**Kick-off memo: small six-wheeled lunar rover**

University planetary labs want a small six-wheeled lunar rover to carry their experiments over an indoor sand bed and, for short tests, inside a vacuum chamber. Lab staff will service it with hand tools and a small bench press. We expect to build two a year. It is a premium product: function comes before price.

Targets:

- With its wheels pointing ahead and no payload, it fits a case of 800 × 550 × 250 mm and weighs no more than 16 kg.
- It carries 7 kg of payload. The labs' payload plates measure 200 × 110 mm, take four M3 screws on 184 × 80 mm, and need 14.4 V at up to 0.5 A.
- It runs on 14.4 V, averages 30 W and drives for 3 hours on a charge.
- It covers at least 2 m a minute on the flat.
- Loaded, it climbs a 20° slope of loose sand and holds there with the power off.
- All six wheels stay on the ground over a ridge or trench of 50 mm that runs square across its path. It passes over a 100 mm stone between its wheels.
- It turns on a radius of 0.5 m, measured at its centre, with no wheel dragged sideways.
- After a remote stop or a lost command link, it stops and holds within 1 second.
- Parked in full sun, it recharges itself within 20 hours.
- Fine, sharp dust is everywhere. In the chamber the walls are at -40 °C, and nothing may rely on oil or grease. It need not survive a lunar night.

We have the shop and suppliers usual for an instrument maker: casting, printing, machining, composites, sheet work, moulding, gear cutting, welding, heat treatment, coating, circuit boards and catalogue parts.

The designer's answer:

**What the sand asks of each wheel**

1. **Loads.** I budget 13 kg for the rover. With 7 kg of payload it weighs 20 × 9.81 = 196 N, or 33 N a wheel on average. On rough ground one wheel may carry half the rover, so legs are sized for 98 N. I assume that sand drags with a quarter of the load. A 20° climb then needs 196 × (sin 20° + 0.25 cos 20°) = 113 N. If only four wheels grip, each needs 113 × 0.085 / 4 = 2.4 N·m. Each drive is rated at 2.5 N·m, with 5 at the peak.

**Six wheels on a ridge**

2. **Two boxes on a free hinge.** A rigid chassis, level on a 50 mm ridge under its middle axle, lifts both end axles 50 mm. Rocker arms would follow one-sided stones too, but every drive or its cable would have to cross a moving pivot. I choose two boxes joined by one pitch hinge. The front box carries two axles, the rear box one. The axles are 275 apart, and the hinge lies 53 behind the middle one. That ridge tips the front box asin(50/275) = 10.5° and the rear box 16° the other way, so the hinge folds about 27° of its 30.

3. **Wheel size.** Wheels of 170 × 80 make the rover 720 long and 476 wide. At the 47° steering stop the wheel passes the floor's edge with 1.8 mm to spare. A 200 mm wheel under the same floor would cut 18 mm into it. The tread has 32 lugs, 4 mm tall within the 170, because grooves of 1 mm would give loose sand little to hold; 2 mm of rim remain beneath them.

**Turning without dragging**

4. **Four steered corners.** In a skid turn the corner wheels resist with about 4 × 0.6 × 33 × 0.275 = 22 N·m, which takes nearly all the grip that the drives could use. With the inner corners steered to 45°, the wheels' axes meet 275 + 121 = 396 mm from the centre line.

**Motors that stay warm, and no cable in the sand**

5. **Drive down a hollow kingpin.** A motor in each wheel would be simpler, but six motors would sit in cold and dust, four of them on flexing cables. All ten motors therefore stay in the boxes. Each wheel's 22 mm gearmotor turns a pair of crossed helical gears, then a 5 mm shaft inside the kingpin, spur gears in a flat arm, and a bevel pair inside the wheel. The price is friction, and a wheel motor that must turn along whenever its corner steers.

6. **Reduction late in the train.** Crossed helical gears touch at a point, so they should carry little. The spurs (12 to 60 teeth) and bevels (15 to 60) give 20:1 behind them. With the 62:1 head the total is 1,240:1. I estimate 50 % efficiency for the worn leg, so the head gives 2.5 / (20 × 0.5) = 0.25 N·m of its rated 0.4. The wheel turns at 27°/s, or 40 mm/s at the tread. One of the crossed gears is hardened steel; its mate is phosphor bronze, which wears first and comes off by one set screw.

7. **Kingpin.** It is stainless, 17 outside and 9 inside. At the corners it turns in two sealed angular contact bearings with felt rings above and below; the middle ones are locked. The wheel's middle is 77 outboard, so bending is 98 × 77 = 7,500 N·mm. Over a section modulus of 444 mm³ that is 17 MPa.

8. **Worm steering.** Dragging a braked wheel round its kingpin takes 0.6 × 98 × 0.077 = 4.5 N·m at a grip of 0.6; the drive gives 5 at the peak and 3.4 continuously. Above a grip of 5 / (98 × 0.077) = 0.66, which the 4 mm lugs may reach, a braked wheel could stall it, so the controller steers each corner only with its wheel rolling. A single-start worm turns a 30-tooth wheel. Its lead angle is atan(1/12) = 4.8°, so it should hold without a brake if its dry film rubs at 0.08 or more. In vacuum it may rub less; if a test shows that, the steering motors need brakes. At an estimated 26 % when worn, and with 0.1 N·m for seals and felts, the head needs 3.5 / (30 × 0.26) = 0.45 N·m of its 0.5. That margin is thin; if the worm measures under 23 %, it needs a stronger head. Thrust bearings take the worm's push, and an Oldham coupling keeps it off the gearhead.

**Boxes, heat and payload**

9. **Frames under the payload's screws.** Side frames of 6 mm aluminium stand 184 apart, so the payload's screws pass the 2 mm rear lid straight into them. Milled 6061 beams of 12 mm carry the kingpins.

10. **Heat.** An aluminium tray in each box is clamped under both frames, so heater warmth can reach the motors. The floors are phenolic laminate, which conducts poorly, with metallised film beneath.

11. **Hinge and cables.** A stainless tube of 16.98, bored 14, turns in two 6803 bearings. Three cables run along its axis and only twist. Horns land on silicone buffers 28 from the axis. If somebody lifts the loaded rover by its front box, the rear hangs on them with about 19 N·m, or 19 / (2 × 0.028) = 340 N each. Lift it by both boxes. A finger between horn and buffer would be crushed, and nothing guards the gap yet. Before release it needs a bellows that keeps fingers off the horns over the whole fold; a rigid cover would strike the lids. The bellows' folds, its fastening and a material that stays supple at -40 °C are to be worked out.

12. **Supply and stop.** The battery holds 14.4 × 7 = 101 Wh. Eight solar strings of 1.3 W feed the charger. A relay cuts the motor rail on a remote stop or after 0.5 s without the computer's heartbeat. The spring brakes then close; 10 mN·m at a motor holds 0.010 × 1,240 = 12 N·m at its wheel. Five driver boards serve two motors each.

**How two a year are made**

- Wheels: 7075, turned, then milled. Beams, frames, gear cases, arms and brackets: 6061, milled from stock. No piece needs a mould.
- Toothed shafts, steel screw gears and worms: 42CrMo4, hardened and phosphated to hold a dry film. Axles, kingpins and the hinge tube: stainless 303, turned.
- Lids, trays and battery strap: 5052 sheet, laser-cut; lids and strap are bent. Films and felts: laser-cut. The two covers over the middle drives: printed PA12.
- Bought: gearmotors, bevel gears, worm wheels, bearings (solid film still to be specified), seals, couplings, battery, solar strings and electronic modules.

**Order of assembly**

1. Build six legs, choosing shims for the bevel mesh. Where no anvil reaches behind a bearing's housing, press the bearing on its shaft first and slide its outer ring in.
2. Put motors on the frames; dowel frames to beams; add floors with trays, noses and bulkheads.
3. Push the legs up through the beams and lock them with worm wheels or collars, keys and nuts.
4. Add worms, input shafts and their pillow blocks, setting end play with shims.
5. Fit boards and battery. Join the boxes with the hinge tube and thread the harness.
6. Plug in and close the lids. Screw on the wheels last, with six M3 each.

For service, a pillow block slides off outward after one screw and two dowels, which stand 4 mm proud for a puller. Reaching the steel screw gear or the bevel shims on the axle means pulling a pressed bearing, which is then renewed.

**Check against the brief**

The model lacks the bellows between the boxes and the covers over the corners' crossed gears and worms.

- Case: met, 720 × 476 × 226, the height taken over the switch lever.
- Mass: met at the 13 kg budget; the first rover must be weighed.
- Payload of 7 kg, its screws and supply: met. Four M3 on 184 × 80 hold it to the frames, which bear 69 / 4 = 17 N at each screw, and the rear socket gives 14.4 V at 0.5 A.
- 14.4 V, 30 W, 3 hours: met by capacity if 30 W covers everything, 101 / 30 = 3.4 h. With the payload's 7.2 W on top, 101 / 37.2 = 2.7 h would miss, and the pack must grow. A power budget must settle that; the average draw is to be tested.
- Speed: met, 2.4 m a minute.
- 20° sand: not met yet. Torque suffices, but at the grip of 0.6 assumed in point 4 all six wheels pull 0.6 × 196 × cos 20° = 111 N of the 113 needed. The 4 mm lugs must bring the grip to tan 20° + 0.25 = 0.614 or more; until a test shows that, the slope counts as missed. If it shows less, lugs and rim must grow.
- Holding on the slope: met at the brakes. The whole rover needs 67 × 0.085 = 5.7 N·m. The sand must grip at tan 20° = 0.36, under the 0.6 assumed, and the worms must hold the corners (point 8).
- Ridge or trench of 50 mm: met, 27° of 30. The boxes cannot roll against each other, so a stone under one side can lift a wheel.
- Stone of 100 mm: met, 122 clear on level ground.
- Turning radius: met, 0.4 m. It cannot turn on the spot.
- Stop within 1 second: planned as 0.3 + 0.5 = 0.8 s; to be tested. The computer is to end its heartbeat 0.3 s after the last message from the remote, a rule still to be programmed; the relay opens 0.5 s later.
- Solar charge: 10 to 15 hours expected, 101 Wh at 7 to 10 W; to be tested. Above 45 °C charging stops, so the pack's heat in full sun must be worked out.
- No oil or grease: met for the open gears, which run on dry films. Not met yet for the bearings: they must be ordered with a solid film in place of grease. The bought gearmotors are ordered with dry lubrication; whether their heads keep the ratings of 0.4 and 0.5 N·m with it is still to be settled with the maker.
- Dust: not met yet. At the corners the crossed gears and worms run uncovered, so dust will wear them. Before release they need covers, as the middle drives have; the room beside a wheel at full lock is to be worked out. Dust sealing, outgassing and running at -40 °C: to be tested. With bare beams and no radiator, it would not last a lunar noon either.
- Price: not costed.

design.py (build123d, millimetres) builds the pieces and their assembly, and ends with product, the parts list, where each made piece names the folder of its shop programs. Its other words: bodies: what moves as one, the first standing still; joins: how the copies of a body hold; joints: a tree, each at 0 in the pose drawn; stops: copies that meet at the end of a range; couples: gears, screws, belts and cables; rolls: how it runs on the floor; cables: drawn only; order: each copy with the way it comes from, and how far; show: about six seconds of the product at work; along: threaded on before the wire is fixed; carries: the load of its use; yearly: how many are made in a year; spec: the ratings, loads, sizes and flows of such a product; drives: what moves each axis; tools: tool points with their payload. Part 1 of 3:

FILE: design.py
"""Two-body, six-wheeled lunar rover. All ten motors sit inside the two warm boxes: each wheel is driven
down a hollow kingpin, each corner steers by a worm, and a free hinge lets the boxes follow the ground."""

from collections import defaultdict
from math import acos, atan2, cos, degrees, hypot, pi, radians, sin, sqrt, tan

from build123d import *


# ---------------------------------------------------------------- layout and pose
# Heights are above level ground. Along a box, u runs from its end axle toward the hinge.
AXLE_PITCH, KING_X, AXLE_Z = 275, 121, 85
HINGE_Y, HINGE_Z, HINGE_GAP, HINGE_RANGE = 53, 158, 17, 30
STEER_INNER, STEER_OUTER = 31, 23
STEER_RANGE, STOP_SLOT = 47, (4.6, 3)  # the idler's pin stops the leg in a slot under the beam, 2 degrees past the controller's limit

# ---------------------------------------------------------------- standard parts
THREAD_PITCH = {2: 0.4, 2.5: 0.45, 3: 0.5, 4: 0.7}
CLEARANCE = {2: 2.4, 2.5: 2.9, 3: 3.4, 4: 4.5}
CAP_HEAD = {2: (3.8, 1.5), 2.5: (4.5, 2), 3: (5.5, 2.5), 4: (7, 3)}  # ISO 4762: diameter, key
BUTTON_HEAD = {2.5: (4.7, 1.5, 1.5), 3: (5.7, 1.65, 2)}  # ISO 7380: diameter, height, key
COUNTERBORE = {3: (6, 3.3), 4: (8, 4.2)}
BEARINGS = {684: (4, 9, 4), 685: (5, 11, 5), 695: (5, 13, 4), 686: (6, 13, 5), 626: (6, 19, 6), 688: (8, 16, 5), 6900: (10, 22, 6),
            6803: (17, 26, 5), 71903: (17, 30, 7), "MF106": (6, 10, 3)}
BEARING_FLANGES = {"MF106": (11.2, 0.6)}
THRUST_BEARINGS, THRUST_RACE = dict(Drive=(6, 12, 4.5), Steering=(4, 9, 4)), 1.3  # at each cross shaft's driven end, and at each worm's far end
WASHER = (3.2, 9, 1)  # DIN 7349
KEY_H, KEY_L = 3, 8
KING_KEY, AXLE_KEY = (5, 1.9), (3, 1.8)  # width, depth of the seat: DIN 6885-3 (low) on the hollow kingpin of 17, DIN 6885-1 on the axle of 10
WORM_WHEEL_KEYWAY, COLLAR_KEYWAY, CROWN_KEYWAY = (KING_KEY[0], 10.8), (KING_KEY[0], 9.7), (AXLE_KEY[0], 6.4)  # DIN 6885: width, floor from the axis
CLIP, CLIP_THROAT, CLIP_PLAY = (8, 16, 1), 7, 0.05  # DIN 6799: groove, outside, thickness
KINGPIN_NUT, KINGPIN_PITCH = (16, 19, 3, 21.5), 1  # thread, across flats, height, across corners
STANDOFF_D, STANDOFF_H = 4.2, 8
LEAD_IN, SHARP, FLAT, SLIP, PRESS = 0.3, 0, 0.5, 0.02, 0.01
SEATS = {number: (d - PRESS, wide) for number, (_, d, wide) in BEARINGS.items()}  # N7
# No anvil reaches behind these bearings in their housings. Each is pressed on its shaft first, and its outer ring, whose load stands still, slides in
SLIDING_SEATS = {number: BEARINGS[number][1:] for number in (684, 688, 695)}  # H7

# ---------------------------------------------------------------- wheel (z outward from its inner edge)
WHEEL_D, WHEEL_W, WHEEL_X, RIM_T = 170, 80, 37, 6
GROOVES, GROOVE_W, GROOVE_DEPTH = 32, 13, 4  # the lugs between them bite into the sand
WEB_Z, WEB_T, WEB_FILLET = 39, 3, 3
SLOT_RINGS, SLOTS, SLOT_ARC = [(30, 5), (42, 7), (55, 9), (70, 11)], 6, 32  # radius, width
HUB_D, HUB_TOP, HUB_EDGE, HUB_SCREWS, HUB_PCD, HUB_COUNTERBORE = 42, 49, 1, 6, 26, (6.5, 3.2)
HUB_RECESS, HUB_SEAT, PILOT_D, PILOT_L = 35, 43, 12, 2

# ---------------------------------------------------------------- gears
MODULE, PRESSURE_ANGLE, BACKLASH = 1, 20, 0.08  # backlash and profile shifts are in modules
SPUR_MODULE, SPUR_W, SPURS = 0.5, 6, dict(king=(12, 0.4), idler=(64, -0.4), pinion=(60, 0.4))  # teeth, shift
BEVEL_MODULE, PINION_TEETH, CROWN_TEETH, BEVEL_W, BEVEL_SHIFT = 0.8, 15, 60, 6, 0.4
SPUR_TEETH = {name: teeth for name, (teeth, _) in SPURS.items()}
SPUR_TIPS = {name: round(SPUR_MODULE * (teeth + 2 + 2 * shift), 1) for name, (teeth, shift) in SPURS.items()}
SCREW_TEETH, SCREW_HELIX, SCREW_W, SCREW_HUB = 13, 45, 10, 7
WORM_TEETH, WORM_PITCH_D, WORM_L, WORM_END, WORM_WHEEL_W = 30, 12, 13, 2.4, 8
WORM_HELIX = degrees(atan2(MODULE, WORM_PITCH_D))
WORM_LEAD = pi * MODULE / cos(radians(WORM_HELIX))
SCREW_PITCH_D = MODULE * SCREW_TEETH / cos(radians(SCREW_HELIX))
WORM_WHEEL_PITCH_D = MODULE * WORM_TEETH / cos(radians(WORM_HELIX))
DRIVE_Y, DRIVE_Z = round(SCREW_PITCH_D, 1), 175  # input shaft, beside the kingpin
WORM_Y, WORM_Z = round((WORM_PITCH_D + WORM_WHEEL_PITCH_D) / 2, 1), 160.5
IDLER_X = SPUR_MODULE * (SPUR_TEETH["king"] + SPUR_TEETH["idler"]) / 2
PINION_X = IDLER_X + SPUR_MODULE * (SPUR_TEETH["idler"] + SPUR_TEETH["pinion"]) / 2
PINION_HUB, PINION_SCREW, CROWN_HUB = (13, 25, 31), 28, (20, 9.5, 14.5)  # plain hubs: diameter, start and end from the apex
SHIMS = {"Pinion shim": (6, 9, 2), "Crown shim": (10, 13, 0.5), "Worm shim": (6, 12, 0.5)}  # packs, chosen at assembly in steps of 0.05

# ---------------------------------------------------------------- leg (x outward from the kingpin)
CASE_X, CASE_T, CASE_HALF, CASE_CORNER, CASE_TOP, CASE_SHOULDER = 38, 27, 35, 12, 39, 22
CASE_BORE, CASE_FLOOR, CASE_BOSS = 62, 2, (21, 8)
COVER_T, COVER_NOSE, COVER_SPIGOT, COVER_SCREW_R = 3, (28, 7.5), (57, 1.5), 36
SEAL, SEAL_Z, SEAL_GRIP, SEAL_GUARD = (12, 18, 3), 6.5, 0.1, 13
ARM_HALF, ARM_TAIL, ARM_CORNER, ARM_T, PLATE_T = 22, 19, 8, 12.5, 2.5
ARM_POCKET, ARM_PLAY, KING_POCKET = 7, 0.75, 14
FLANGE_D, FLANGE_SEAT, FLANGE_SCREW_R, FLANGE_SCREW_ANGLES = 32, 4, 13, (75, 180, 285)
ARM_SCREWS = [(x, s * 18) for x in (42, 60) for s in (1, -1)]
ARM_DOWELS, DOWEL = [(51, 19), (51, -19)], (2.5, 10)
PLATE_Z = AXLE_Z + CASE_TOP
ARM_Z = PLATE_Z + PLATE_T
SPUR_Z = ARM_Z + (ARM_POCKET - SPUR_W) / 2
KINGPIN_Z = ARM_Z + ARM_T - FLANGE_SEAT
PINION_SEAT, PINION_PASSAGE = BEARINGS[626][2], 14  # the arm plate shuts the bearing in, and the bevel pinion's shims lie on it
# A felt ring above and one below the sealed kingpin bearings keep the sand off them; each is squeezed to a spacer's height
KING_SPACER, FELT, FLANGE_T = (17, 21, 1.25), (20.5, 30, 1.5), 3.75

# Turned pieces: (diameter, length) from the lower or inner end; a third size is its own chamfer in place of the lead-in.
AXLE = [(8, 4.8), (10, 25), (SEAL[0], 5), (34, 4), (PILOT_D - SLIP, PILOT_L)]
PINION_PLAY = 0.3  # the 626 alone locates the pinion shaft; the 695 on its upper shoulder stays this far off the floor of its seat
PINION_SHAFT = [(6 - SLIP, 14.5), (6, PINION_SEAT), (8, 3), (SPUR_TIPS["pinion"], SPUR_W, SHARP), (6.5, 0.5), (5, 3.8)]
IDLER, IDLER_BORE = [(SPUR_TIPS["idler"], SPUR_W, SHARP)], [(SEATS[686][0], 5.5), (11, 0.5)]
IDLER_PIN = [(4 - SLIP, 2.3), (8, 1), (6, 4.9), (4 - SLIP, 10.1)]
KING_SHAFT = [(SPUR_TIPS["king"], SPUR_W, SHARP), (6.5, 2, SHARP), (5, 32.5), (5 - SLIP, 19.5)]
KINGPIN = [(FLANGE_D - SLIP, FLANGE_T), KING_SPACER[1:], (17, 15), (17 - SLIP, 8), (14.4, 1.5, SHARP), (KINGPIN_NUT[0], KINGPIN_NUT[2])]
KINGPIN_BORE, KEY_Z = [SEATS[685], (9, 22.5), SEATS[685]], WORM_Z
SCREW_GEAR = [(6.8, 2.5, SHARP), (round(SCREW_PITCH_D + 2 * MODULE, 1), SCREW_W, SHARP), (15, SCREW_HUB)]
INPUT_PLAY = 0.05  # a pack of the worm's shims on the thrust bearing sets the input shaft's end play to 0.05 to 0.1
INPUT_SHAFT, INPUT_SOCKET, INPUT_SCREW = [(12, 2 - INPUT_PLAY), (15, 11), (5 - SLIP, 21), (4, 3.8)], 9.5, 5.5
# The worm runs in an MF106 in the frame and a 684 in its pillow, 45 apart, and slides in both, so that the thrust bearings alone locate it.
# At the peak torque the MF106 takes 87 N, and the shank 100 MPa of bending
WORM = [(4 - SLIP, 5.5), (6 - SLIP, 26.5), (WORM_PITCH_D + 2 * MODULE, WORM_L, WORM_END), (4 - SLIP, 9.3)]
WORM_SLEEVE_D, WORM_PLAY = 9.5, 0.03  # the sleeve hands the worm's thrust to the shims, which set its end play to 0.02 to 0.07
WORM_WHEEL, WORM_WHEEL_TOP = [(33, WORM_WHEEL_W, SHARP)], WORM_Z + WORM_WHEEL_W / 2
COUPLING, COUPLING_SCREW, COUPLING_GAP = [(12, 5), (11.6, 4), (12, 5)], 2.5, 0.5  # Oldham: the gearhead gets neither thrust nor side load
MAGNET = (22, 26, 1)
COLLAR_D, COLLAR_EAR, COLLAR_SCREWS = 25, (21, 22, 4), [(-16, 6.5), (-16, -6.5)]
PILLOW_X, PILLOW_W, PILLOW_NECK, PILLOW_TOE, PILLOW_RELIEF = 9, 13, 8, 6.5, 6
PILLOWS = {"Drive pillow": (5, 7, 12), "Worm pillow": (7, 3.5, 10)}  # thickness, height of the foot, length of its screw
# A pillow's dowels stand proud for a puller, and their holes go right through the beam for a punch
PILLOW_SCREW, PILLOW_DOWEL, PILLOW_DOWEL_AT, PILLOW_DOWEL_PROUD = 3, (2, 16), (4.3, 4.3), 4

# ---------------------------------------------------------------- motors
DRIVE_MOTOR = dict(d=22, length=84, head=39, pilot=12, shaft=6, flat=(6, 15.5), screws=3, pcd=17)
STEER_MOTOR = dict(d=16, length=66, head=30, pilot=7, shaft=4, flat=(3, 10), screws=2, pcd=13)
MOTOR_PILOT_L, DRIVE_HEAD_RATIO = 2, 62
MOUNT_L, MOUNT_W, MOUNT_WALL, MOUNT_ROOF, MOUNT_SCREW_X = 21, 21, 3, (7, 14), 7  # the steering motor's; the roof's heights are above the worm's axis

# ---------------------------------------------------------------- boxes
BEAM_Z, BEAM_T, BEAM_HALF, BEAM_CORNER = 140, 12, 148, 8
END_BEAM, MIDDLE_BEAM = (-32, 35), (-31, 25)  # front and back edge, from the axle
BEAM_POCKET, BEAM_RIB, BEAM_SKIN = 80, 6, 2
END_BEAM_SCREWS, MIDDLE_BEAM_SCREWS = (-5, 28), (-23, 9)
END_BEAM_DOWELS, MIDDLE_BEAM_DOWELS = (-13, 18), (-7,)  # they locate the frames, and so the motors, to the kingpins
# Two matched angular contact bearings stand back to back, their load centres 19 apart. Rib and spacer are equally high and so fix the preload.
# The nut draws rings, spacers and worm wheel solid with 12 N m (3.7 kN): friction alone then holds the wheel to 10 N m
KING_BOSS, KING_RIB = (33, 2.5), (26, KING_SPACER[2])
DECK = BEAM_Z + BEAM_T
FLOOR_T, FLOOR_HALF = 6, 97
FLOOR_RECESS, FLOOR_PAD = (88, 1.5), 9  # a tray lies on the floor's rims and pads
FLOOR_TOP = BEAM_Z + FLOOR_T
FRAME_X, FRAME_T, FRAME_STEP, BOX_TOP = 92, 6, 2.5, 203
FRAME_IN, FRAME_OUT = FRAME_X - FRAME_T / 2, FRAME_X + FRAME_T / 2
FRAME_WINDOW, FRAME_WINDOW_Z, FRAME_RELIEF = (58, 36, 7), 177, 5
NOSE_U, NOSE_TOP, NOSE_FOOT, NOSE_FOOT_X = -45, 168, 142, 60
NOSE_LAP, NOSE_LIP = 7, 1  # the nose frame lies under the lid and its notch, and over the beam, to keep sand out
NOSE_SCREWS = [(-38.5, 148), (-38.5, 161)]
PANE, PANE_X, PANE_Z, NOSE_WINDOW, LID_NOTCH = (74, 12, 1.5), 49, 160, (52, 7), (22, 6)
# Micro-D socket, 9 ways, to MIL-DTL-83513; its potted back lines the hole through the nose frame
SERVICE_FLANGE, SERVICE_SHELL, SERVICE_BODY, SERVICE_PITCH = (19.7, 7.6, 2.4), (10.2, 6.4, 5), (10.2, 6.8, 12), 14.35
BULKHEAD_T, BULKHEAD_H, BULKHEAD_SCREWS = 8, 30, (158, 167)
FRONT_END = AXLE_PITCH + HINGE_Y - HINGE_GAP - BULKHEAD_T
REAR_END = AXLE_PITCH - HINGE_Y - HINGE_GAP - BULKHEAD_T
BOX_END = dict(front=FRONT_END, rear=REAR_END)
FLOOR_END = dict(front=AXLE_PITCH + MIDDLE_BEAM[0], rear=REAR_END)
FLOOR_SCREWS = dict(front=(55, 140, 225), rear=(55, 120, 180))
FRAME_WINDOWS = dict(front=(74, 140, 206), rear=(72, 136))
SHEET_T, BEND_R, FOIL_T, FOIL_FRONT = 1, 1.5, 0.2, (186, 19)
LID_HALF, LID_T, LID_R = dict(front=97, rear=101), dict(front=1, rear=2), dict(front=1.5, rear=2)
LID_TOP_SCREWS = dict(front=(-4,), rear=(0, 162))
# The payload's four M3 pierce the blanket and pass the rear lid into the frames. Its base may be 200 x 110, and then ends 16 short of the switch
PAYLOAD_SCREWS = (24, 104)
LID_SCREW_Z, LID_HOLE, FOIL_HOLE = 188, 3.6, 7
SENSOR_SCREWS, SENSOR_Z, SENSOR_WIRE = [(6.5, 178), (-6.5, 178)], 166, (14, 195)
SWITCH_AT, SWITCH_D, SWITCH_WASHER = (54, 145), 12, (12.2, 19, 0.5)
LAMP_AT, LAMP_BODY, LAMP_HEAD = (70, 145), (5, 9), (7, 5)  # diameter, length
HOOD_Y, HOOD_OUT, HOOD_WALL, HOOD_PLAY = sum(MIDDLE_BEAM) / 2, 143.5, 1.8, 0.3  # the white cover over a middle drive
HOOD_SKIRT, HOOD_HALF, HOOD_TOP, HOOD_CORNER, HOOD_SCREW_X = (30.5, 142, 167), 28, 192, 11, 130

# ---------------------------------------------------------------- hinge
LUG_X, HINGE_T, HINGE_SCREW_Z, LUG_BOSS, HINGE_PLAY = 30, 14, 10.5, (19.8, 0.85), 0.3
BLOCK_X = LUG_X + HINGE_T + LUG_BOSS[1] + HINGE_PLAY / 2
HINGE_DOWEL_Z, HINGE_DOWEL_PROUD = 4.4, 4  # two dowels under each lug and block put its bore in line with its twin's
BLOCK_SCREW, ANGLE_SCREWS, ANGLE_T = 9, [(4.5, 13.5), (-4.5, 13.5)], 6
# At each end of the range, horns on the lugs land on buffers in horns on the blocks, 28 from the axis.
BUFFER, BUFFER_STEM, BUFFER_R, STOP_FACE = (12, 5), (4, 5), 28, 4
HORN_FOOT, HORN_BACK, BLOCK_HORN, BLOCK_RAKE = 14, 14.5, (19, 35), 38
LUG_HORN, LUG_NOSE = 31.5, [(3.5, 16), (12, 5)]
# Bore, window and holes pass the harness with its plugs on; the split grommets go in after it.
TUBE_D, TUBE_BORE, TUBE_WINDOW = 17, 14, (36, 13)
TUBE = [(TUBE_D - SLIP, 132)]  # it slides through all four bores by hand
GROMMET, WIRE_GROMMET = (5.6, 13, 16), (2.4, 10, 13)  # bore, hole, flange
HARNESS_HOLES = dict(front=[(80, 161), (-80, 161)], rear=[(9, HINGE_Z), (-9, HINGE_Z)])
BUS_D, LINK_D, LINK_PITCH = 4, 2.4, 2.6
GROMMET_GRIP, GROMMET_SLEEVE, TIE_W, TIE_T, TIE_HEAD, TIE_GRIP = 0.3, (8, 4), 2.5, 1, 4, 0.3

# ---------------------------------------------------------------- solar panel
PANEL, PANEL_U, PANEL_GAP = (223, 300, 2), 150, 7
STRING, STRING_PITCH, RIBBON = (53, 143, 1), (54.5, 151), (2, 142, 0.2)
POST, POST_PITCH = [(12, PANEL_GAP), (6 - 0.1, 1.8)], (150, 210)
PANEL_LEAD, STRING_TAB, STRING_WIRE = (-69, PANEL_U), 20, 0.8

# ---------------------------------------------------------------- electronics
# The floor's screws clamp each tray under both frames, about 1 W/K. So the heaters reach the motors, and the heat of boards and battery the bare beam ends.
TRAY_T, TRAY_HALF, PCB_T = 2, FRAME_OUT - 0.3, 1.6
TRAY_TOP, PCB_Z = FLOOR_TOP + TRAY_T, FLOOR_TOP + STANDOFF_H
TRAY_SCREWS = dict(front=[(70, 71), (-70, 71), (60, 228), (-60, 228)], rear=[(70, 71), (-70, 71), (70, 184), (15, 184)])
PCB_SIZE = {"Driver board": (84, 56), "Power board": (84, 70), "Computer": (84, 56), "Solar charger": (60, 44), "Radio": (30, 44), "Inertial unit": (24, 30)}
PCB_INSET = 4
PCB_AT = dict(  # piece, x, u, turn
    front=[("Driver board", 43.5, 71, 0), ("Driver board", -43.5, 71, 0), ("Driver board", 0, 205, 180), ("Computer", 43.5, 138, 0),
           ("Solar charger", -52, 138, 0), ("Radio", 63, 202, 0), ("Inertial unit", -62, 202, 0)],
    rear=[("Driver board", 43.5, 71, 0), ("Driver board", -43.5, 71, 0), ("Power board", 43.5, 138, 0)])
CONNECTOR = {"Motor connector": (21.9, 4.5, 8), "Sensor connector": (7.9, 4.5, 8), "Heater connector": (9.9, 4.5, 8), "Thermistor connector": (5.9, 4.5, 8),
             "Service connector": (6.8, 3.2, 6), "Bus connector": (9.7, 7.4, 16), "Power connector": (7.9, 8.5, 15)}
POWER_PINS = (3.96, 0.55, 1.7)  # JST VH: pitch, offset, hole
SOCKETS = {
    "Driver board": {"J1": ("Bus connector", -22, 20), "J2": ("Bus connector", 22, 20), "J3": ("Motor connector", -19, -22),
                     "J4": ("Motor connector", 19, -22), "J5": ("Sensor connector", 0, -22)},
    "Power board": {"J1": ("Power connector", -34, -16), "J2": ("Power connector", 34, -14), "J3": ("Bus connector", 0, -27), "J4": ("Bus connector", -34, 6),
                    "J5": ("Bus connector", -4, 28), "J6": ("Heater connector", 24, 29), "J7": ("Sensor connector", 11, 29),
                    "J8": ("Thermistor connector", -36, 18), "J9": ("Service connector", -25, -30)}}
BATTERY, BATTERY_AT, STRAP_W, STRAP_FOOT = (76, 68, 38), (-42, 146), 40, 11.5
PAD_T, PAD_SQUEEZE = 3, 1
STRAP_SCREWS = [(s * 13, t * (BATTERY[1] / 2 + 7.5)) for s in (1, -1) for t in (1, -1)]
BATTERY_POST = [(7, FLOOR_RECESS[1]), (STANDOFF_D + 0.1, STANDOFF_H)]
BATTERY_POSTS = [(BATTERY_AT[0] + s * (BATTERY[0] + STANDOFF_D + 0.6) / 2, BATTERY_AT[1]) for s in (1, -1)]  # they keep it from sliding out of its strap
ANTENNA, ANTENNA_AT, ANTENNA_LEAD = (40, 11, 2.5), (0, -3.5), (0, 36)  # it lies flat on the front lid ahead of the panel, open to the sky
HEATER, HEATER_AT = (70, 26, 0.3), (0, 138)
BATTERY_HEATER, HEATER_TAB = (72, 60, 0.3), (30, -35, 10, 12)  # between the pack and its tray; x, y and size of the tab with its leads

UP, DOWN, X, Y = Vector(0, 0, 1), Vector(0, 0, -1), Vector(1, 0, 0), Vector(0, 1, 0)
ON, UNDER = (Align.CENTER, Align.CENTER, Align.MIN), (Align.CENTER, Align.CENTER, Align.MAX)


# ================================================================ features
def length(steps):
    return sum(step[1] for step in steps)


def polar(r, angle):
    return r * cos(radians(angle)), r * sin(radians(angle))


def circle_of(r, count, start=0):
    return [polar(r, start + 360 * k / count) for k in range(count)]


def mirrored(half):
    """A closed outline from its right half."""
    return [*half, *[(-x, y) for x, y in reversed(half)]]


def flipped(half):
    """A closed outline from its upper half."""
    return [*half, *[(x, -y) for x, y in reversed(half) if y]]


def contour(steps, bore=False):
    """(radius, z) along a stepped shaft or bore, with a lead-in on each outer edge."""
    way, points, z = -1 if bore else 1, [], 0
    for k, (d, long, *given) in enumerate(steps):
        r, edges = d / 2, []
        for other in (k - 1, k + 1):
            drop = way * (d - steps[other][0]) / 2 if 0 <= other < len(steps) else r
            edges.append(given[0] if given else LEAD_IN * (drop >= 0.9 and long >= 1))
        points += [(r - way * edges[0], z), (r, z + edges[0])] if edges[0] else [(r, z)]
        z += long
        points += [(r, z - edges[1]), (r - way * edges[1], z)] if edges[1] else [(r, z)]
    return points


def turned(steps, bore=None, start=0):
    inside = contour(bore, bore=True) if bore else [(0, 0), (0, length(steps))]
    with BuildSketch(Plane.XZ) as section:
        Polygon(*[(r, z + start) for r, z in contour(steps) + inside[::-1]], align=None)
    revolve(section.sketch, Axis.Z)


def slab(points, thickness, plane=Plane.XY, rounded=(), mode=Mode.ADD):
    """Extrudes an outline; rounded lists (corner, radius)."""
    with BuildSketch(plane) as outline:
        Polygon(*points, align=None)
        for corner, radius in rounded:
            fillet(outline.vertices().sort_by_distance((*corner, 0))[0], radius)
    extrude(outline.sketch, thickness, dir=plane.z_dir, mode=mode)


def pocket(centres, width, height, radius, depth, plane, mode=Mode.SUBTRACT):
    """Rounded rectangles, sunk behind a plane."""
    with BuildSketch(plane) as outline:
        with Locations(*centres):
            RectangleRounded(width, height, radius)
    extrude(outline.sketch, depth, dir=-plane.z_dir, mode=mode)


def holes(points, out, d, depth, lead=0):
    """Holes from their mouths at points; out is the normal of the face."""
    with Locations(*[Plane(p, z_dir=out) for p in points]):
        Cylinder(d / 2, depth, align=UNDER, mode=Mode.SUBTRACT)
        if lead:
            Cone(d / 2, d / 2 + lead, lead, align=UNDER, mode=Mode.SUBTRACT)


def tapped(points, out, d, depth):
    """Blind threads, drilled three pitches deeper."""
    holes(points, out, d, depth)
    holes(points, out, d - THREAD_PITCH[d], depth + 3 * THREAD_PITCH[d])


def counterbored(points, out, d, depth):
    holes(points, out, CLEARANCE[d], depth)
    holes(points, out, *COUNTERBORE[d])


def at_z(points, z):
    return [(x, y, z) for x, y in points]


def flat(d, z0, z1, sides=(1,)):
    """The flat for a set screw, toward +x."""
    with Locations(*[(s * (d - FLAT), 0, z0) for s in sides]):
        Box(d, d, z1 - z0, align=ON, mode=Mode.SUBTRACT)


def keyway(wide, floor, height):
    with Locations((floor / 2, 0, 0)):
        Box(floor, wide + SLIP, height, align=ON, mode=Mode.SUBTRACT)


def keyseat(wide, deep, d, z):
    """Toward +x, in a shaft of diameter d."""
    with BuildSketch(Plane.YZ.offset(d / 2 - deep)) as seat:
        with Locations((0, z)):
            SlotOverall(KEY_L, wide - SLIP, rotation=90)
    extrude(seat.sketch, KEY_H, mode=Mode.SUBTRACT)


def involute(base, r):
    angle = acos(min(base / r, 1))
    return tan(angle) - angle


def tooth_gaps(teeth, shift, module, z, width, helix=0):
    """Cuts involute teeth, right-handed if helical; one points along +x at the middle of the face."""
    pitch, slope = module * teeth / cos(radians(helix)) / 2, tan(radians(PRESSURE_ANGLE))
    base = pitch * cos(atan2(slope, cos(radians(helix))))
    half = lambda r: degrees(pi / teeth / 2 + module * (BACKLASH / 2 - shift * slope) / pitch + involute(base, r) - involute(base, pitch))
    root, form, middle, tip = (pitch + (shift + height) * module for height in (-1.25, -1, 0.1, 1.2))
    flank = [max(base, form), middle, tip]
    twist = degrees(width * tan(radians(helix)) / pitch)
    with BuildSketch(Plane.XY.offset(z)) as gap:
        with BuildLine():
            for s in (1, -1):
                ThreePointArc(*[polar(r, s * half(r)) for r in flank])
                Polyline((root, 0), polar(root, s * 0.7 * half(form)), *[polar(r, s * half(r)) for r in sorted({form, flank[0]})])
            Polyline(polar(tip, half(tip)), (tip + module, 0), polar(tip, -half(tip)))
        make_face()
    face = gap.sketch.face()
    one = Solid.extrude_linear_with_rotation(face, (0, 0, z), (0, 0, width), twist) if helix else Solid.extrude(face, (0, 0, width))
    with PolarLocations(0, teeth, 180 / teeth - twist / 2):
        add(one, mode=Mode.SUBTRACT)


def bevel_gear(teeth, mate, shift, back, bore, start=0):
    """A straight bevel gear with its apex at the origin; back lists (radius, z) behind the teeth."""
    cone, reach = atan2(teeth, mate), BEVEL_MODULE * hypot(teeth, mate) / 2
    toe, pitch = 1 - BEVEL_W / reach, reach * tan(cone)
    base = pitch * cos(radians(PRESSURE_ANGLE))
    on_heel = lambda h, w=0: Vector(reach * sin(cone) + h * cos(cone), w, reach * cos(cone) - h * sin(cone))
    thick = BEVEL_MODULE * (pi / 2 + 2 * shift * tan(radians(PRESSURE_ANGLE)) - 1.5 * BACKLASH)
    side = lambda h: (pitch + h) * sin(thick / pitch / 2 + involute(base, pitch) - involute(base, pitch + h))
    low, *upper = (BEVEL_MODULE * (shift + height) for height in (-1.25, -0.4, 0.3, 1))
    heel = on_heel(low)
    with BuildSketch(Plane.XZ) as section:
        Polygon((bore / 2, toe * heel.Z), (toe * heel.X, toe * heel.Z), (heel.X, heel.Z), (heel.X, back[0][1]), *back, (bore / 2, back[-1][1]), align=None)
    revolve(section.sketch, Axis.Z)
    levels = [low - LEAD_IN, *upper]
    corners = [on_heel(h, side(h)) for h in levels] + [on_heel(h, -side(h)) for h in levels[::-1]]
    with PolarLocations(0, teeth, start):
        add(Solid.make_loft([Wire.make_polygon([c * k for c in corners]) for k in (1, toe)], ruled=True))


def parallel(line, distance):
    """A polyline moved to its left."""
    normals = [Vector(a[1] - b[1], b[0] - a[0]).normalized() for a, b in zip(line, line[1:])]
    pairs = zip(line, [normals[0], *normals], [*normals, normals[-1]])
    return [tuple(Vector(p) + (a + b) * (distance / (1 + a.dot(b))))[:2] for p, a, b in pairs]


def bent_sheet(line, thickness, radius, half):
    """Sheet that lies to the left of a line in y and z, and reaches half to each side in x."""
    other, rounded = parallel(line, thickness), []
    for a, b, c, across in zip(line, line[1:], line[2:], other[1:]):
        left = (b[0] - a[0]) * (c[1] - b[1]) > (b[1] - a[1]) * (c[0] - b[0])
        rounded += [(b, radius + thickness * left), (across, radius + thickness * (not left))]
    slab([*line, *other[::-1]], 2 * half, Plane.YZ.offset(-half), rounded)


# ================================================================ wheel and leg
def make_wheel():
    """z runs outward. Drum, web and hub are one piece."""
    outer, inner, top = WHEEL_D / 2, WHEEL_D / 2 - RIM_T, WEB_Z + WEB_T
    with BuildPart() as wheel:
        with BuildSketch(Plane.XZ) as section:
            Polygon((0, HUB_SEAT), (HUB_RECESS / 2, HUB_SEAT), (HUB_RECESS / 2, WEB_Z), (inner, WEB_Z), (inner, 0), (outer, 0), (outer, WHEEL_W),
                    (inner, WHEEL_W), (inner, top), (HUB_D / 2, top), (HUB_D / 2, HUB_TOP), (0, HUB_TOP), align=None)
            for corner in ((inner, WEB_Z), (inner, top), (HUB_D / 2, top)):
                fillet(section.vertices().sort_by_distance((*corner, 0))[0], WEB_FILLET)
            for corner in ((inner, 0), (outer, 0), (outer, WHEEL_W), (inner, WHEEL_W)):
                chamfer(section.vertices().sort_by_distance((*corner, 0))[0], LEAD_IN)
            chamfer(section.vertices().sort_by_distance((HUB_D / 2, HUB_TOP, 0))[0], HUB_EDGE)
        revolve(axis=Axis.Z)
        with PolarLocations(outer, GROOVES, 180 / GROOVES):  # the wheel stands on a lug
            Box(2 * GROOVE_DEPTH, GROOVE_W, WHEEL_W, align=ON, mode=Mode.SUBTRACT)
        with BuildSketch(Plane.XY.offset(WEB_Z)):
            for ring, (r, width) in enumerate(SLOT_RINGS):
                for k in range(SLOTS):
                    middle = (k + ring / 2) * 360 / SLOTS
                    SlotArc(Edge.make_circle(r, start_angle=middle - SLOT_ARC / 2, end_angle=middle + SLOT_ARC / 2), width)
        extrude(amount=WEB_T, mode=Mode.SUBTRACT)
        screws = at_z(circle_of(HUB_PCD / 2, HUB_SCREWS), HUB_TOP)
        holes(screws, UP, CLEARANCE[3], HUB_TOP - HUB_SEAT)
        holes(screws, UP, *HUB_COUNTERBORE)
        holes([(0, 0, HUB_SEAT)], DOWN, PILOT_D, PILOT_L + 0.5, LEAD_IN)
    return wheel.part


AXLE_X = WHEEL_X + HUB_SEAT + PILOT_L - length(AXLE)
CROWN_TOE = 5.5  # the bevel gear's inner face, from the apex
AXLE_KEY_Z = PINION_X + (CROWN_TOE + CROWN_HUB[2]) / 2 - AXLE_X
CLIP_GROOVE = (PINION_X + CROWN_TOE - CLIP[2] - CLIP_PLAY - AXLE_X, PINION_X + CROWN_TOE - AXLE_X)


def make_axle():
    with BuildPart() as axle:
        turned(AXLE)
        holes(at_z(circle_of(HUB_PCD / 2, HUB_SCREWS), length(AXLE[:4])), UP, 3, AXLE[3][1])
        keyseat(*AXLE_KEY, AXLE[1][0], AXLE_KEY_Z)
        with BuildSketch(Plane.XY.offset(CLIP_GROOVE[0])):
            Circle(CLIP[1] / 2)
            Circle(CLIP[0] / 2, mode=Mode.SUBTRACT)
        extrude(amount=CLIP[2] + CLIP_PLAY, mode=Mode.SUBTRACT)
    return axle.part


CASE_OUTLINE = mirrored([(CASE_HALF - CASE_CORNER, -CASE_HALF), (CASE_HALF, CASE_CORNER - CASE_HALF), (CASE_HALF, CASE_SHOULDER), (ARM_HALF, CASE_TOP)])
COVER_SCREWS = circle_of(COVER_SCREW_R, 4, 45)


def make_gear_case():
    """z runs outward along the axle, y up."""
    on_top = lambda points: [(y, CASE_TOP, x - CASE_X) for x, y in points]
    with BuildPart() as case:
        slab(CASE_OUTLINE, CASE_T)
        holes([(0, 0, CASE_T)], UP, CASE_BORE, CASE_T - CASE_FLOOR, LEAD_IN)
        Cylinder(CASE_BOSS[0] / 2, CASE_BOSS[1], align=ON)
        holes([(0, 0, CASE_BOSS[1])], UP, *SLIDING_SEATS[688], LEAD_IN)
        holes([(0, 0, CASE_BOSS[1])], UP, 13, CASE_BOSS[1] - CASE_FLOOR)
        tapped(at_z(COVER_SCREWS, CASE_T), UP, 3, 6.5)
        holes(on_top([(PINION_X, 0)]), Y, SEATS[626][0], PINION_SEAT, LEAD_IN)
        holes(on_top([(PINION_X, 0)]), Y, PINION_PASSAGE, 10)
        tapped(on_top(ARM_SCREWS), Y, 3, 7.5)
        holes(on_top(ARM_DOWELS), Y, DOWEL[0], 5.5, LEAD_IN)
    return case.part


def make_case_cover():
    top = COVER_T + COVER_NOSE[1]
    with BuildPart() as cover:
        slab(CASE_OUTLINE, COVER_T)
        Cylinder(COVER_NOSE[0] / 2, top, align=ON)
        turned([(CASE_BORE - 2 * SLIP, COVER_SPIGOT[1] + 1)], [(COVER_SPIGOT[0], COVER_SPIGOT[1] + 1, SHARP)], -COVER_SPIGOT[1])
        holes([(0, 0, 0)], DOWN, *SEATS[6900], LEAD_IN)
        holes([(0, 0, 0)], DOWN, SEAL[1], SEAL_Z + SEAL[2])
        holes([(0, 0, 0)], DOWN, SEAL_GUARD, top)
        holes(at_z(COVER_SCREWS, COVER_T), UP, CLEARANCE[3], COVER_T)
    return cover.part


ARM_END = CASE_X + CASE_T + COVER_T
ARM_OUTLINE = [(x, y) for y, x in mirrored([(ARM_HALF - ARM_CORNER, -ARM_TAIL), (ARM_HALF, ARM_CORNER - ARM_TAIL), (ARM_HALF, ARM_END)])]
FLANGE_SCREWS = [polar(FLANGE_SCREW_R, angle) for angle in FLANGE_SCREW_ANGLES]


def make_arm():
    """The housing of the three spur gears, open below."""
    with BuildPart() as arm:
        slab(ARM_OUTLINE, ARM_T)
        holes([(0, 0, 0)], DOWN, KING_POCKET, ARM_POCKET)
        for x, gear in ((IDLER_X, "idler"), (PINION_X, "pinion")):
            holes([(x, 0, 0)], DOWN, SPUR_TIPS[gear] + 2 * ARM_PLAY, ARM_POCKET)
        with Locations((IDLER_X, 0, ARM_POCKET)):
            Cylinder(4, 1, align=UNDER)
        holes([(IDLER_X, 0, ARM_POCKET - 1)], DOWN, 4, ARM_T, LEAD_IN)
        holes([(PINION_X, 0, ARM_POCKET)], DOWN, SLIDING_SEATS[695][0], SLIDING_SEATS[695][1] + PINION_PLAY, LEAD_IN)
        holes([(0, 0, ARM_T)], UP, FLANGE_D, FLANGE_SEAT, LEAD_IN)
        holes([(0, 0, ARM_T)], UP, 9, ARM_T)
        holes(at_z(FLANGE_SCREWS, 0), DOWN, CLEARANCE[3], ARM_T - FLANGE_SEAT)
        counterbored(at_z(ARM_SCREWS, ARM_T), UP, 3, ARM_T)
        holes(at_z(ARM_DOWELS, 0), DOWN, DOWEL[0], 5, LEAD_IN)
    return arm.part


def make_arm_plate():
    with BuildPart() as plate:
        slab(ARM_OUTLINE, PLATE_T)
        holes(at_z(FLANGE_SCREWS + ARM_SCREWS, PLATE_T), UP, CLEARANCE[3], PLATE_T)
        holes(at_z(ARM_DOWELS, PLATE_T), UP, DOWEL[0], PLATE_T)
        holes([(IDLER_X, 0, PLATE_T)], UP, 4, PLATE_T, LEAD_IN)
        holes([(PINION_X, 0, PLATE_T)], UP, PINION_PASSAGE, PLATE_T)
    return plate.part


PINION_SHAFT_Z, PINION_FLAT = SPUR_Z - length(PINION_SHAFT[:3]), (0, 12)
KING_FLAT = (length(KING_SHAFT) - SCREW_HUB, length(KING_SHAFT))
INPUT_FLAT = (length(INPUT_SHAFT[:2]) + 1, length(INPUT_SHAFT[:2]) + SCREW_HUB - 1)
WORM_FLAT = (0, WORM[0][1] - 1)


def make_pinion_shaft():
    with BuildPart() as shaft:
        turned(PINION_SHAFT)
        tooth_gaps(*SPURS["pinion"], SPUR_MODULE, length(PINION_SHAFT[:3]), SPUR_W)
        flat(PINION_SHAFT[0][0], *PINION_FLAT)
    return shaft.part


def make_idler():
    with BuildPart() as idler:
        turned(IDLER, IDLER_BORE)
        tooth_gaps(*SPURS["idler"], SPUR_MODULE, 0, SPUR_W)
    return idler.part


def make_idler_pin():
    with BuildPart() as pin:
        turned(IDLER_PIN)
    return pin.part


def make_king_shaft():
    """The teeth run out through the shoulder for the lower bearing."""
    with BuildPart() as shaft:
        turned(KING_SHAFT)
        tooth_gaps(*SPURS["king"], SPUR_MODULE, 0, length(KING_SHAFT[:2]))
        flat(KING_SHAFT[-1][0], *KING_FLAT)
    return shaft.part


def make_kingpin():
    with BuildPart() as pin:
        turned(KINGPIN, KINGPIN_BORE)
        holes(at_z(FLANGE_SCREWS, FLANGE_T), UP, 3, FLANGE_T)
        keyseat(*KING_KEY, KINGPIN[2][0], KEY_Z - KINGPIN_Z)
    return pin.part


def make_kingpin_spacer():
    bore, d, high = KING_SPACER
    return make_ring(bore + SLIP, d, high)


def make_felt_ring():
    return make_ring(*FELT)


SCREW_GEAR_MIDDLE = SCREW_GEAR[0][1] + SCREW_W / 2
SCREW_GEAR_SET = length(SCREW_GEAR) - SCREW_HUB / 2


def make_screw_gear():
    with BuildPart() as gear:
        turned(SCREW_GEAR, [(KING_SHAFT[2][0], length(SCREW_GEAR))])
        tooth_gaps(SCREW_TEETH, 0, MODULE, SCREW_GEAR[0][1], SCREW_W, SCREW_HELIX)
        holes([(SCREW_GEAR[2][0] / 2, 0, SCREW_GEAR_SET)], X, 4, SCREW_GEAR[2][0] / 2)
    return gear.part


def make_bronze_screw_gear():
    """The upright gear of each pair. Bronze beds in on its hard steel mate and does not gall when the dry film wears."""
    return make_screw_gear()


def make_input_shaft():
    with BuildPart() as shaft:
        turned(INPUT_SHAFT)
        holes([(0, 0, 0)], DOWN, DRIVE_MOTOR["shaft"], INPUT_SOCKET, LEAD_IN)
        holes([(INPUT_SHAFT[1][0] / 2, 0, INPUT_SCREW)], X, 4, INPUT_SHAFT[1][0] / 2)
        flat(INPUT_SHAFT[2][0], *INPUT_FLAT)
    return shaft.part


WORM_MIDDLE = length(WORM[:2]) + WORM_L / 2
WORM_ROOT, WORM_PHASE = WORM_PITCH_D - 2.5 * MODULE, 60
WORM_CREST = WORM_MIDDLE - WORM_LEAD * WORM_PHASE / 360  # where the thread faces +x
WORM_SHIM_X = FRAME_OUT + THRUST_BEARINGS["Drive"][2] - KING_X
WORM_SLEEVE = [(WORM_SLEEVE_D, -WORM_L / 2 - WORM_SHIM_X - SHIMS["Worm shim"][2] - WORM_PLAY)]


def worm_gap(r):
    """The width of the worm's groove at radius r."""
    return WORM_LEAD / 2 + BACKLASH * MODULE + 2 * (r - WORM_PITCH_D / 2) * tan(radians(PRESSURE_ANGLE))


def make_worm():
    """Single start, right-handed, to DIN 3975; at the middle its thread lies WORM_PHASE round from the flats."""
    root, tip = WORM_ROOT / 2, WORM[2][0] / 2 + 0.2
    with BuildPart() as worm:
        turned(WORM)
        fillet(worm.edges().filter_by_position(Axis.Z, length(WORM[:2]) - SLIP, length(WORM[:2]) + SLIP).sort_by(SortBy.LENGTH)[0], LEAD_IN)
        with BuildSketch(Plane.XZ) as groove:
            Polygon((root, -worm_gap(root) / 2), (tip, -worm_gap(tip) / 2), (tip, worm_gap(tip) / 2), (root, worm_gap(root) / 2), align=None)
        turn = sweep(groove.sketch, Edge.make_helix(WORM_LEAD, WORM_LEAD, root), is_frenet=True, mode=Mode.PRIVATE)
        for k in range(-4, 3):
            add(Pos(0, 0, WORM_CREST + (k + 0.5) * WORM_LEAD) * turn, mode=Mode.SUBTRACT)
        flat(WORM[0][0], *WORM_FLAT, sides=(1, -1))
    return worm.part


def make_worm_sleeve():
    with BuildPart() as sleeve:
        turned(WORM_SLEEVE, [(BEARINGS["MF106"][0], length(WORM_SLEEVE))])
    return sleeve.part


def throat_gap(h):
    """The outline of the gap that the worm's thread generates in its wheel, h above the worm's axis."""
    pitch, advance = WORM_WHEEL_PITCH_D / 2, WORM_LEAD / 2 / pi
    root, tip = (sqrt((WORM_PITCH_D / 2 + height * MODULE) ** 2 - h ** 2) for height in (1.25, 1))
    rim = WORM_Y - WORM_WHEEL[0][0] / 2

    def generated(side, reach, on_flank=True):
        r, x = hypot(reach, h), WORM_Y - reach
        y = side * ((WORM_LEAD - worm_gap(r)) / 2 + BACKLASH * MODULE) + advance * atan2(h, reach)
        contact = on_flank * (pitch - x) / (side * tan(radians(PRESSURE_ANGLE)) * reach / r + advance * h / r ** 2)
        return Vector(*polar(hypot(x, contact), degrees(atan2(contact, x) + (y - contact) / pitch)), h)

    (foot, *flank), (other_foot, *other) = ([generated(side, root, False), *[generated(side, reach) for reach in (tip, (tip + rim) / 2, rim)]] for side in (1, -1))
    return Wire([Edge.make_line(other_foot, foot), Edge.make_line(foot, flank[0]), Edge.make_three_point_arc(*flank), Edge.make_line(flank[2], other[2]),
                 Edge.make_three_point_arc(*other[::-1]), Edge.make_line(other[0], other_foot)])


def make_worm_wheel():
    """Throated, so that the worm bears on its teeth along a line; one points along +x."""
    gap = Solid.make_loft([throat_gap(k * (WORM_WHEEL_W / 2 + LEAD_IN) / 2) for k in range(-2, 3)])
    with BuildPart() as wheel:
        turned(WORM_WHEEL, [(KINGPIN[2][0], length(WORM_WHEEL))])
        with Locations((0, 0, WORM_WHEEL_W / 2)):
            Torus(WORM_Y, WORM_PITCH_D / 2 - MODULE, mode=Mode.SUBTRACT)
            with PolarLocations(0, WORM_TEETH, 180 / WORM_TEETH):
                add(gap, mode=Mode.SUBTRACT)
        keyway(*WORM_WHEEL_KEYWAY, WORM_WHEEL_W)
    return wheel.part


MOUNT_X = FRAME_IN - MOUNT_L - KING_X  # the steering motor's face, from the kingpin
COUPLING_X = WORM[0][1] - WORM_MIDDLE - COUPLING_GAP - length(COUPLING)
COUPLING_SCREWS = (COUPLING_SCREW, length(COUPLING) - COUPLING_SCREW)
MOUNT_SCREWS = [(s * MOUNT_SCREW_X, sum(MOUNT_ROOF) / 2) for s in (1, -1)]


def make_motor_mount():
    """z runs outward from the steering motor's face, y up. The roof reaches over the coupling to the frame, with holes for its set screws"""
    (low, high), half = MOUNT_ROOF, MOUNT_W / 2
    with BuildPart() as mount:
        slab(mirrored([(half, -STEER_MOTOR["d"] / 2), (half, high)]), MOUNT_WALL)
        slab(mirrored([(half, low), (half, high)]), MOUNT_L)
        holes([(0, 0, 0)], DOWN, STEER_MOTOR["pilot"], MOUNT_WALL, LEAD_IN)
        holes(at_z(motor_screws(STEER_MOTOR), 0), DOWN, CLEARANCE[2], MOUNT_WALL)
        tapped(at_z(MOUNT_SCREWS, MOUNT_L), UP, 3, 7)
        holes([(0, high, COUPLING_X - MOUNT_X + z) for z in COUPLING_SCREWS], Y, CLEARANCE[3], high - low)
    return mount.part


COLLAR_H = WORM_WHEEL_TOP - DECK


def make_lock_collar():
    """Takes the worm wheel's place on a middle leg, which does not steer."""
    reach, width, thick = COLLAR_EAR
    with BuildPart() as collar:
        Cylinder(COLLAR_D / 2, COLLAR_H, align=ON)
        pocket([(-reach / 2, 0)], reach, width, 3, thick, Plane.XY.offset(thick), Mode.ADD)
        holes([(0, 0, COLLAR_H)], UP, KINGPIN[2][0] + SLIP, COLLAR_H, LEAD_IN)
        keyway(*COLLAR_KEYWAY, COLLAR_H)
        holes(at_z(COLLAR_SCREWS, thick), UP, CLEARANCE[3], thick)
    return collar.part


WORM_THRUST_X = WORM_L / 2 + THRUST_BEARINGS["Steering"][2]
WORM_THRUST_RECESS = THRUST_BEARINGS["Steering"][1] + 0.5  # the race floats, so that the radial bearing alone centres the worm


def pillow_holes(piece):
    """The screw and the two dowels in a pillow block's foot."""
    thick, (x, y) = PILLOWS[piece][0], PILLOW_DOWEL_AT
    return [(thick + PILLOW_SCREW, 0)], [(thick + x, s * y) for s in (1, -1)]

def pillow(piece, height, neck):
    """A pillow block with its foot toward +x."""
    (thick, foot, _), (screw, dowels) = PILLOWS[piece], pillow_holes(piece)
    with BuildSketch(Plane.YZ) as side:
        Rectangle(neck, height, align=(Align.CENTER, Align.MIN))
        with Locations((0, height)):
            Circle(PILLOW_W / 2)
        if neck < PILLOW_W:
            fillet([v for v in side.vertices() if abs(abs(v.X) - neck / 2) < 1e-6 and v.Y > 1], 2.2)
    extrude(side.sketch, thick)
    with Locations((thick, 0, 0)):
        Box(PILLOW_TOE, PILLOW_W, foot, align=(Align.MIN, Align.CENTER, Align.MIN))
    holes([(0, 0, height)], -X, PILLOW_RELIEF, thick)
    holes(at_z(screw, foot), UP, CLEARANCE[3], foot)
    holes(at_z(dowels, foot), UP, PILLOW_DOWEL[0], foot)


def make_drive_pillow():
    height = DRIVE_Z - DECK
    with BuildPart() as block:
        pillow("Drive pillow", height, PILLOW_NECK)
        holes([(0, 0, height)], -X, *SLIDING_SEATS[684], LEAD_IN)
    return block.part


def make_worm_pillow():
    """A web parts the thrust bearing's recess from the radial bearing, which so carries no thrust."""
    height = WORM_Z - DECK
    with BuildPart() as block:
        pillow("Worm pillow", height, PILLOW_W)
        holes([(0, 0, height)], -X, WORM_THRUST_RECESS, WORM_THRUST_X - PILLOW_X, LEAD_IN)
        holes([(PILLOWS["Worm pillow"][0], 0, height)], X, *SEATS[684], LEAD_IN)
    return block.part


# ================================================================ boxes
def both_sides(points):
    return [(s * x, *rest) for x, *rest in points for s in (1, -1)]


def beam_features(edges, frame_screws, frame_dowels, pillows):
    """What all three beams have: pockets, and holes for the frames and pillow blocks."""
    wide = BEAM_POCKET - BEAM_RIB / 2
    pocket(both_sides([(BEAM_POCKET - wide / 2, sum(edges) / 2)]), wide, edges[1] - edges[0] - 2 * BEAM_RIB, 7, BEAM_T - BEAM_SKIN, Plane.XY.offset(BEAM_T))
    counterbored(both_sides([(FRAME_X, y, 0) for y in frame_screws]), DOWN, 3, BEAM_T)
    holes(both_sides([(FRAME_X, y, BEAM_T) for y in frame_dowels]), UP, DOWEL[0], DOWEL[1] / 2 + 0.5, LEAD_IN)
    for piece, at in pillows.items():
        screw, dowels = (both_sides([(KING_X + PILLOW_X + x, at + y, BEAM_T) for x, y in points]) for points in pillow_holes(piece))
        tapped(screw, UP, 3, 7.5)
        holes(dowels, UP, PILLOW_DOWEL[0], BEAM_T, LEAD_IN)


KING_SEATS = (BEAM_Z, BEAM_Z + BEARINGS[71903][2] + KING_RIB[1])


def make_end_beam():
    (front, back), top = END_BEAM, BEAM_T + KING_BOSS[1]
    swing = STEER_RANGE - degrees((STOP_SLOT[0] - IDLER_PIN[-1][0]) / 2 / IDLER_X)
    with BuildPart() as beam:
        slab(mirrored([(BEAM_HALF - BEAM_CORNER, front), (BEAM_HALF, front + BEAM_CORNER), (BEAM_HALF, back - BEAM_CORNER), (BEAM_HALF - BEAM_CORNER, back)]), BEAM_T)
        with Locations(*both_sides([(KING_X, 0, BEAM_T)])):
            Cylinder(KING_BOSS[0] / 2, KING_BOSS[1], align=ON)
        beam_features(END_BEAM, END_BEAM_SCREWS, END_BEAM_DOWELS, {"Drive pillow": DRIVE_Y, "Worm pillow": -WORM_Y})
        holes(both_sides([(KING_X, 0, top)]), UP, SEATS[71903][0], BEAM_Z + top - KING_SEATS[1], LEAD_IN)
        holes(both_sides([(KING_X, 0, 0)]), DOWN, *SEATS[71903], LEAD_IN)
        holes(both_sides([(KING_X, 0, top)]), UP, KING_RIB[0], top)
        with BuildSketch():
            with PolarLocations(KING_X, 2):
                SlotArc(Edge.make_circle(IDLER_X, start_angle=-swing, end_angle=swing), STOP_SLOT[0])
        extrude(amount=STOP_SLOT[1], dir=UP, mode=Mode.SUBTRACT)
    return beam.part


def make_middle_beam():
    front, back = MIDDLE_BEAM
    with BuildPart() as beam:
        slab(mirrored([(BEAM_HALF - 4, front), (BEAM_HALF, front + 4), (BEAM_HALF, back - 4), (BEAM_HALF - 4, back), (FRAME_OUT, back),
                       (FRAME_IN, FRONT_END - AXLE_PITCH)]), BEAM_T, rounded=[((s * FRAME_OUT, back), 6.2) for s in (1, -1)])
        beam_features(MIDDLE_BEAM, MIDDLE_BEAM_SCREWS, MIDDLE_BEAM_DOWELS, {"Drive pillow": -DRIVE_Y})
        holes(both_sides([(KING_X, 0, 0)]), DOWN, KINGPIN[2][0] + SLIP, BEAM_T, LEAD_IN)
        holes(both_sides([(KING_X + IDLER_X, 0, 0)]), DOWN, *STOP_SLOT)
        tapped(both_sides([(KING_X + x, y, BEAM_T) for x, y in COLLAR_SCREWS]), UP, 3, 7)
        for y, out in ((front, -Y), (back, Y)):
            tapped(both_sides([(HOOD_SCREW_X, y, BEAM_T / 2)]), out, 2.5, 4.5)
    return beam.part


def lid_line(box):
    """The underside of a lid, in u and height: both ends slope at 45 degrees."""
    end, low = BOX_END[box] + BULKHEAD_T, HINGE_Z + BULKHEAD_H / 2
    return [(NOSE_U, NOSE_TOP), (NOSE_U + BOX_TOP - NOSE_TOP, BOX_TOP), (end - BOX_TOP + low, BOX_TOP), (end, low)]


def lid_screws(box):
    """(u, height, outward normal) of the screws on each side of a lid: one on each slope, and those on top."""
    line, drop = lid_line(box), BOX_TOP - LID_SCREW_Z
    return [(line[1][0] - drop, LID_SCREW_Z, (UP - Y).normalized()), *[(u, BOX_TOP, UP) for u in LID_TOP_SCREWS[box]],
            (line[2][0] + drop, LID_SCREW_Z, (UP + Y).normalized())]


def on_beams(box, end, middle):
    """Places along a frame, from places on its beams."""
    return [*end, *[AXLE_PITCH + y for y in middle if box == "front"]]


def motor_screws(motor):
    return circle_of(motor["pcd"] / 2, motor["screws"], 90 if motor["screws"] % 2 else 0)


def side_frame(box):
    """x is u and y the height; it is the same on the left and the right."""
    end, lid, half = BOX_END[box], lid_line(box), FRAME_T / 2
    steps = [(END_BEAM[1] + FRAME_STEP, DECK)] + [(FLOOR_END[box] - FRAME_STEP, DECK)] * (box == "front")
    tail = [(steps[-1][0], TRAY_TOP), steps[-1], (end, DECK)] if box == "front" else [(end, TRAY_TOP)]
    with BuildPart() as frame:
        slab([(NOSE_U, NOSE_FOOT), (END_BEAM[0], NOSE_FOOT), (END_BEAM[0], DECK), steps[0], (steps[0][0], TRAY_TOP), *tail,
              (end, lid[3][1] + BULKHEAD_T), lid[2], lid[1], lid[0]], FRAME_T, Plane.XY.offset(-half), [(p, 2.2) for p in (*steps, lid[1], lid[2])])
        holes([(END_BEAM[0], DECK - FRAME_RELIEF / 2, half)], UP, FRAME_RELIEF, FRAME_T)
        pocket([(u, FRAME_WINDOW_Z) for u in FRAME_WINDOWS[box]], *FRAME_WINDOW, FRAME_T, Plane.XY.offset(half))
        for u in on_beams(box, [DRIVE_Y], [-DRIVE_Y]):
            holes([(u, DRIVE_Z, half)], UP, DRIVE_MOTOR["pilot"], FRAME_T)
            holes([(u + a, DRIVE_Z + b, half) for a, b in motor_screws(DRIVE_MOTOR)], UP, CLEARANCE[2], FRAME_T)
        holes([(-WORM_Y, WORM_Z, half)], UP, SEATS["MF106"][0], FRAME_T)
        holes([(a - WORM_Y, WORM_Z + b, half) for a, b in MOUNT_SCREWS], UP, CLEARANCE[3], FRAME_T)
        holes(at_z(NOSE_SCREWS, half), UP, CLEARANCE[3], FRAME_T)
        holes(at_z(SENSOR_SCREWS, half), UP, 2, FRAME_T)
        holes([(*SENSOR_WIRE, half)], UP, WIRE_GROMMET[1], FRAME_T)
        tapped([(u, DECK, 0) for u in on_beams(box, END_BEAM_SCREWS, MIDDLE_BEAM_SCREWS)], -Y, 3, 8.5)
        holes([(u, DECK, 0) for u in on_beams(box, END_BEAM_DOWELS, MIDDLE_BEAM_DOWELS)], -Y, DOWEL[0], DOWEL[1] / 2, LEAD_IN)
        tapped([(u, TRAY_TOP, 0) for u in FLOOR_SCREWS[box]], -Y, 3, 7)
        tapped([(end, z, 0) for z in BULKHEAD_SCREWS], X, 3, 7)
        for u, z, out in lid_screws(box):
            tapped([(u, z, 0)], (out.Y, out.Z, 0), 3, 6)
        if box == "rear":
            tapped([(u, BOX_TOP, 0) for u in PAYLOAD_SCREWS], Y, 3, 8)
    return frame.part


def make_front_frame():
    return side_frame("front")


def make_rear_frame():
    return side_frame("rear")


NOSE_T = END_BEAM[0] - NOSE_U
SERVICE_SEAT, SERVICE_SCREWS = NOSE_T - SERVICE_FLANGE[2], both_sides([(SERVICE_PITCH / 2, 0)])


def make_nose_frame():
    """y is the height, z points out of the nose. Its windows lighten it, and the panes close them."""
    face, lip = Plane.XY.offset(NOSE_T), DECK - NOSE_LIP
    with BuildPart() as nose:
        slab(mirrored([(NOSE_FOOT_X, lip), (NOSE_FOOT_X, NOSE_FOOT), (FRAME_IN, NOSE_FOOT), (FRAME_IN, NOSE_TOP + NOSE_LAP)]), NOSE_T,
             rounded=[((s * NOSE_FOOT_X, lip), 3.2) for s in (1, -1)])
        chamfer(nose.edges().group_by(Axis.Z)[-1].sort_by(Axis.Y)[-1], NOSE_LAP)
        pocket(both_sides([(PANE_X, PANE_Z)]), PANE[0] + 0.6, PANE[1] + 0.6, 3.2, PANE[2], face)
        pocket(both_sides([(PANE_X, PANE_Z)]), *NOSE_WINDOW, 3.2, NOSE_T, face)
        pocket([(0, PANE_Z)], SERVICE_FLANGE[0] + 1, SERVICE_FLANGE[1] + 1, 1.6, SERVICE_FLANGE[2], face)
        pocket([(0, PANE_Z)], SERVICE_BODY[0] + 0.4, SERVICE_BODY[1] + 0.4, 1.6, NOSE_T, face)
        tapped([(x, PANE_Z, SERVICE_SEAT) for x, _ in SERVICE_SCREWS], UP, 2, 5)
        for s in (1, -1):
            tapped([(s * FRAME_IN, z, END_BEAM[0] - u) for u, z in NOSE_SCREWS], X * s, 3, 7)
    return nose.part


def make_nose_pane():
    with BuildPart() as pane:
        pocket([(0, 0)], *PANE[:2], 3, PANE[2], Plane.XY.offset(PANE[2]), Mode.ADD)
    return pane.part


def tray_screws(box):
    return TRAY_SCREWS[box] + [(BATTERY_AT[0] + x, BATTERY_AT[1] + u) for x, u in STRAP_SCREWS if box == "rear"]


def floor_plate(box):
    half, deep = FLOOR_RECESS
    with BuildPart() as plate:
        slab(mirrored([(FLOOR_HALF, END_BEAM[1]), (FLOOR_HALF, FLOOR_END[box] - 5), (FRAME_OUT - 3, FLOOR_END[box])]), FLOOR_T)
        with BuildSketch(Plane.XY.offset(FLOOR_T)):
            Rectangle(2 * half, FLOOR_END[box], align=(Align.CENTER, Align.MIN))
            with Locations(*tray_screws(box)):
                Circle(FLOOR_PAD / 2, mode=Mode.SUBTRACT)
        extrude(amount=-deep, mode=Mode.SUBTRACT)
        holes(both_sides([(FRAME_X, u, FLOOR_T) for u in FLOOR_SCREWS[box]]), UP, CLEARANCE[3], FLOOR_T)
        holes(at_z(tray_screws(box), FLOOR_T), UP, 3, FLOOR_T)
    return plate.part


def make_front_floor():
    return floor_plate("front")


def make_rear_floor():
    return floor_plate("rear")
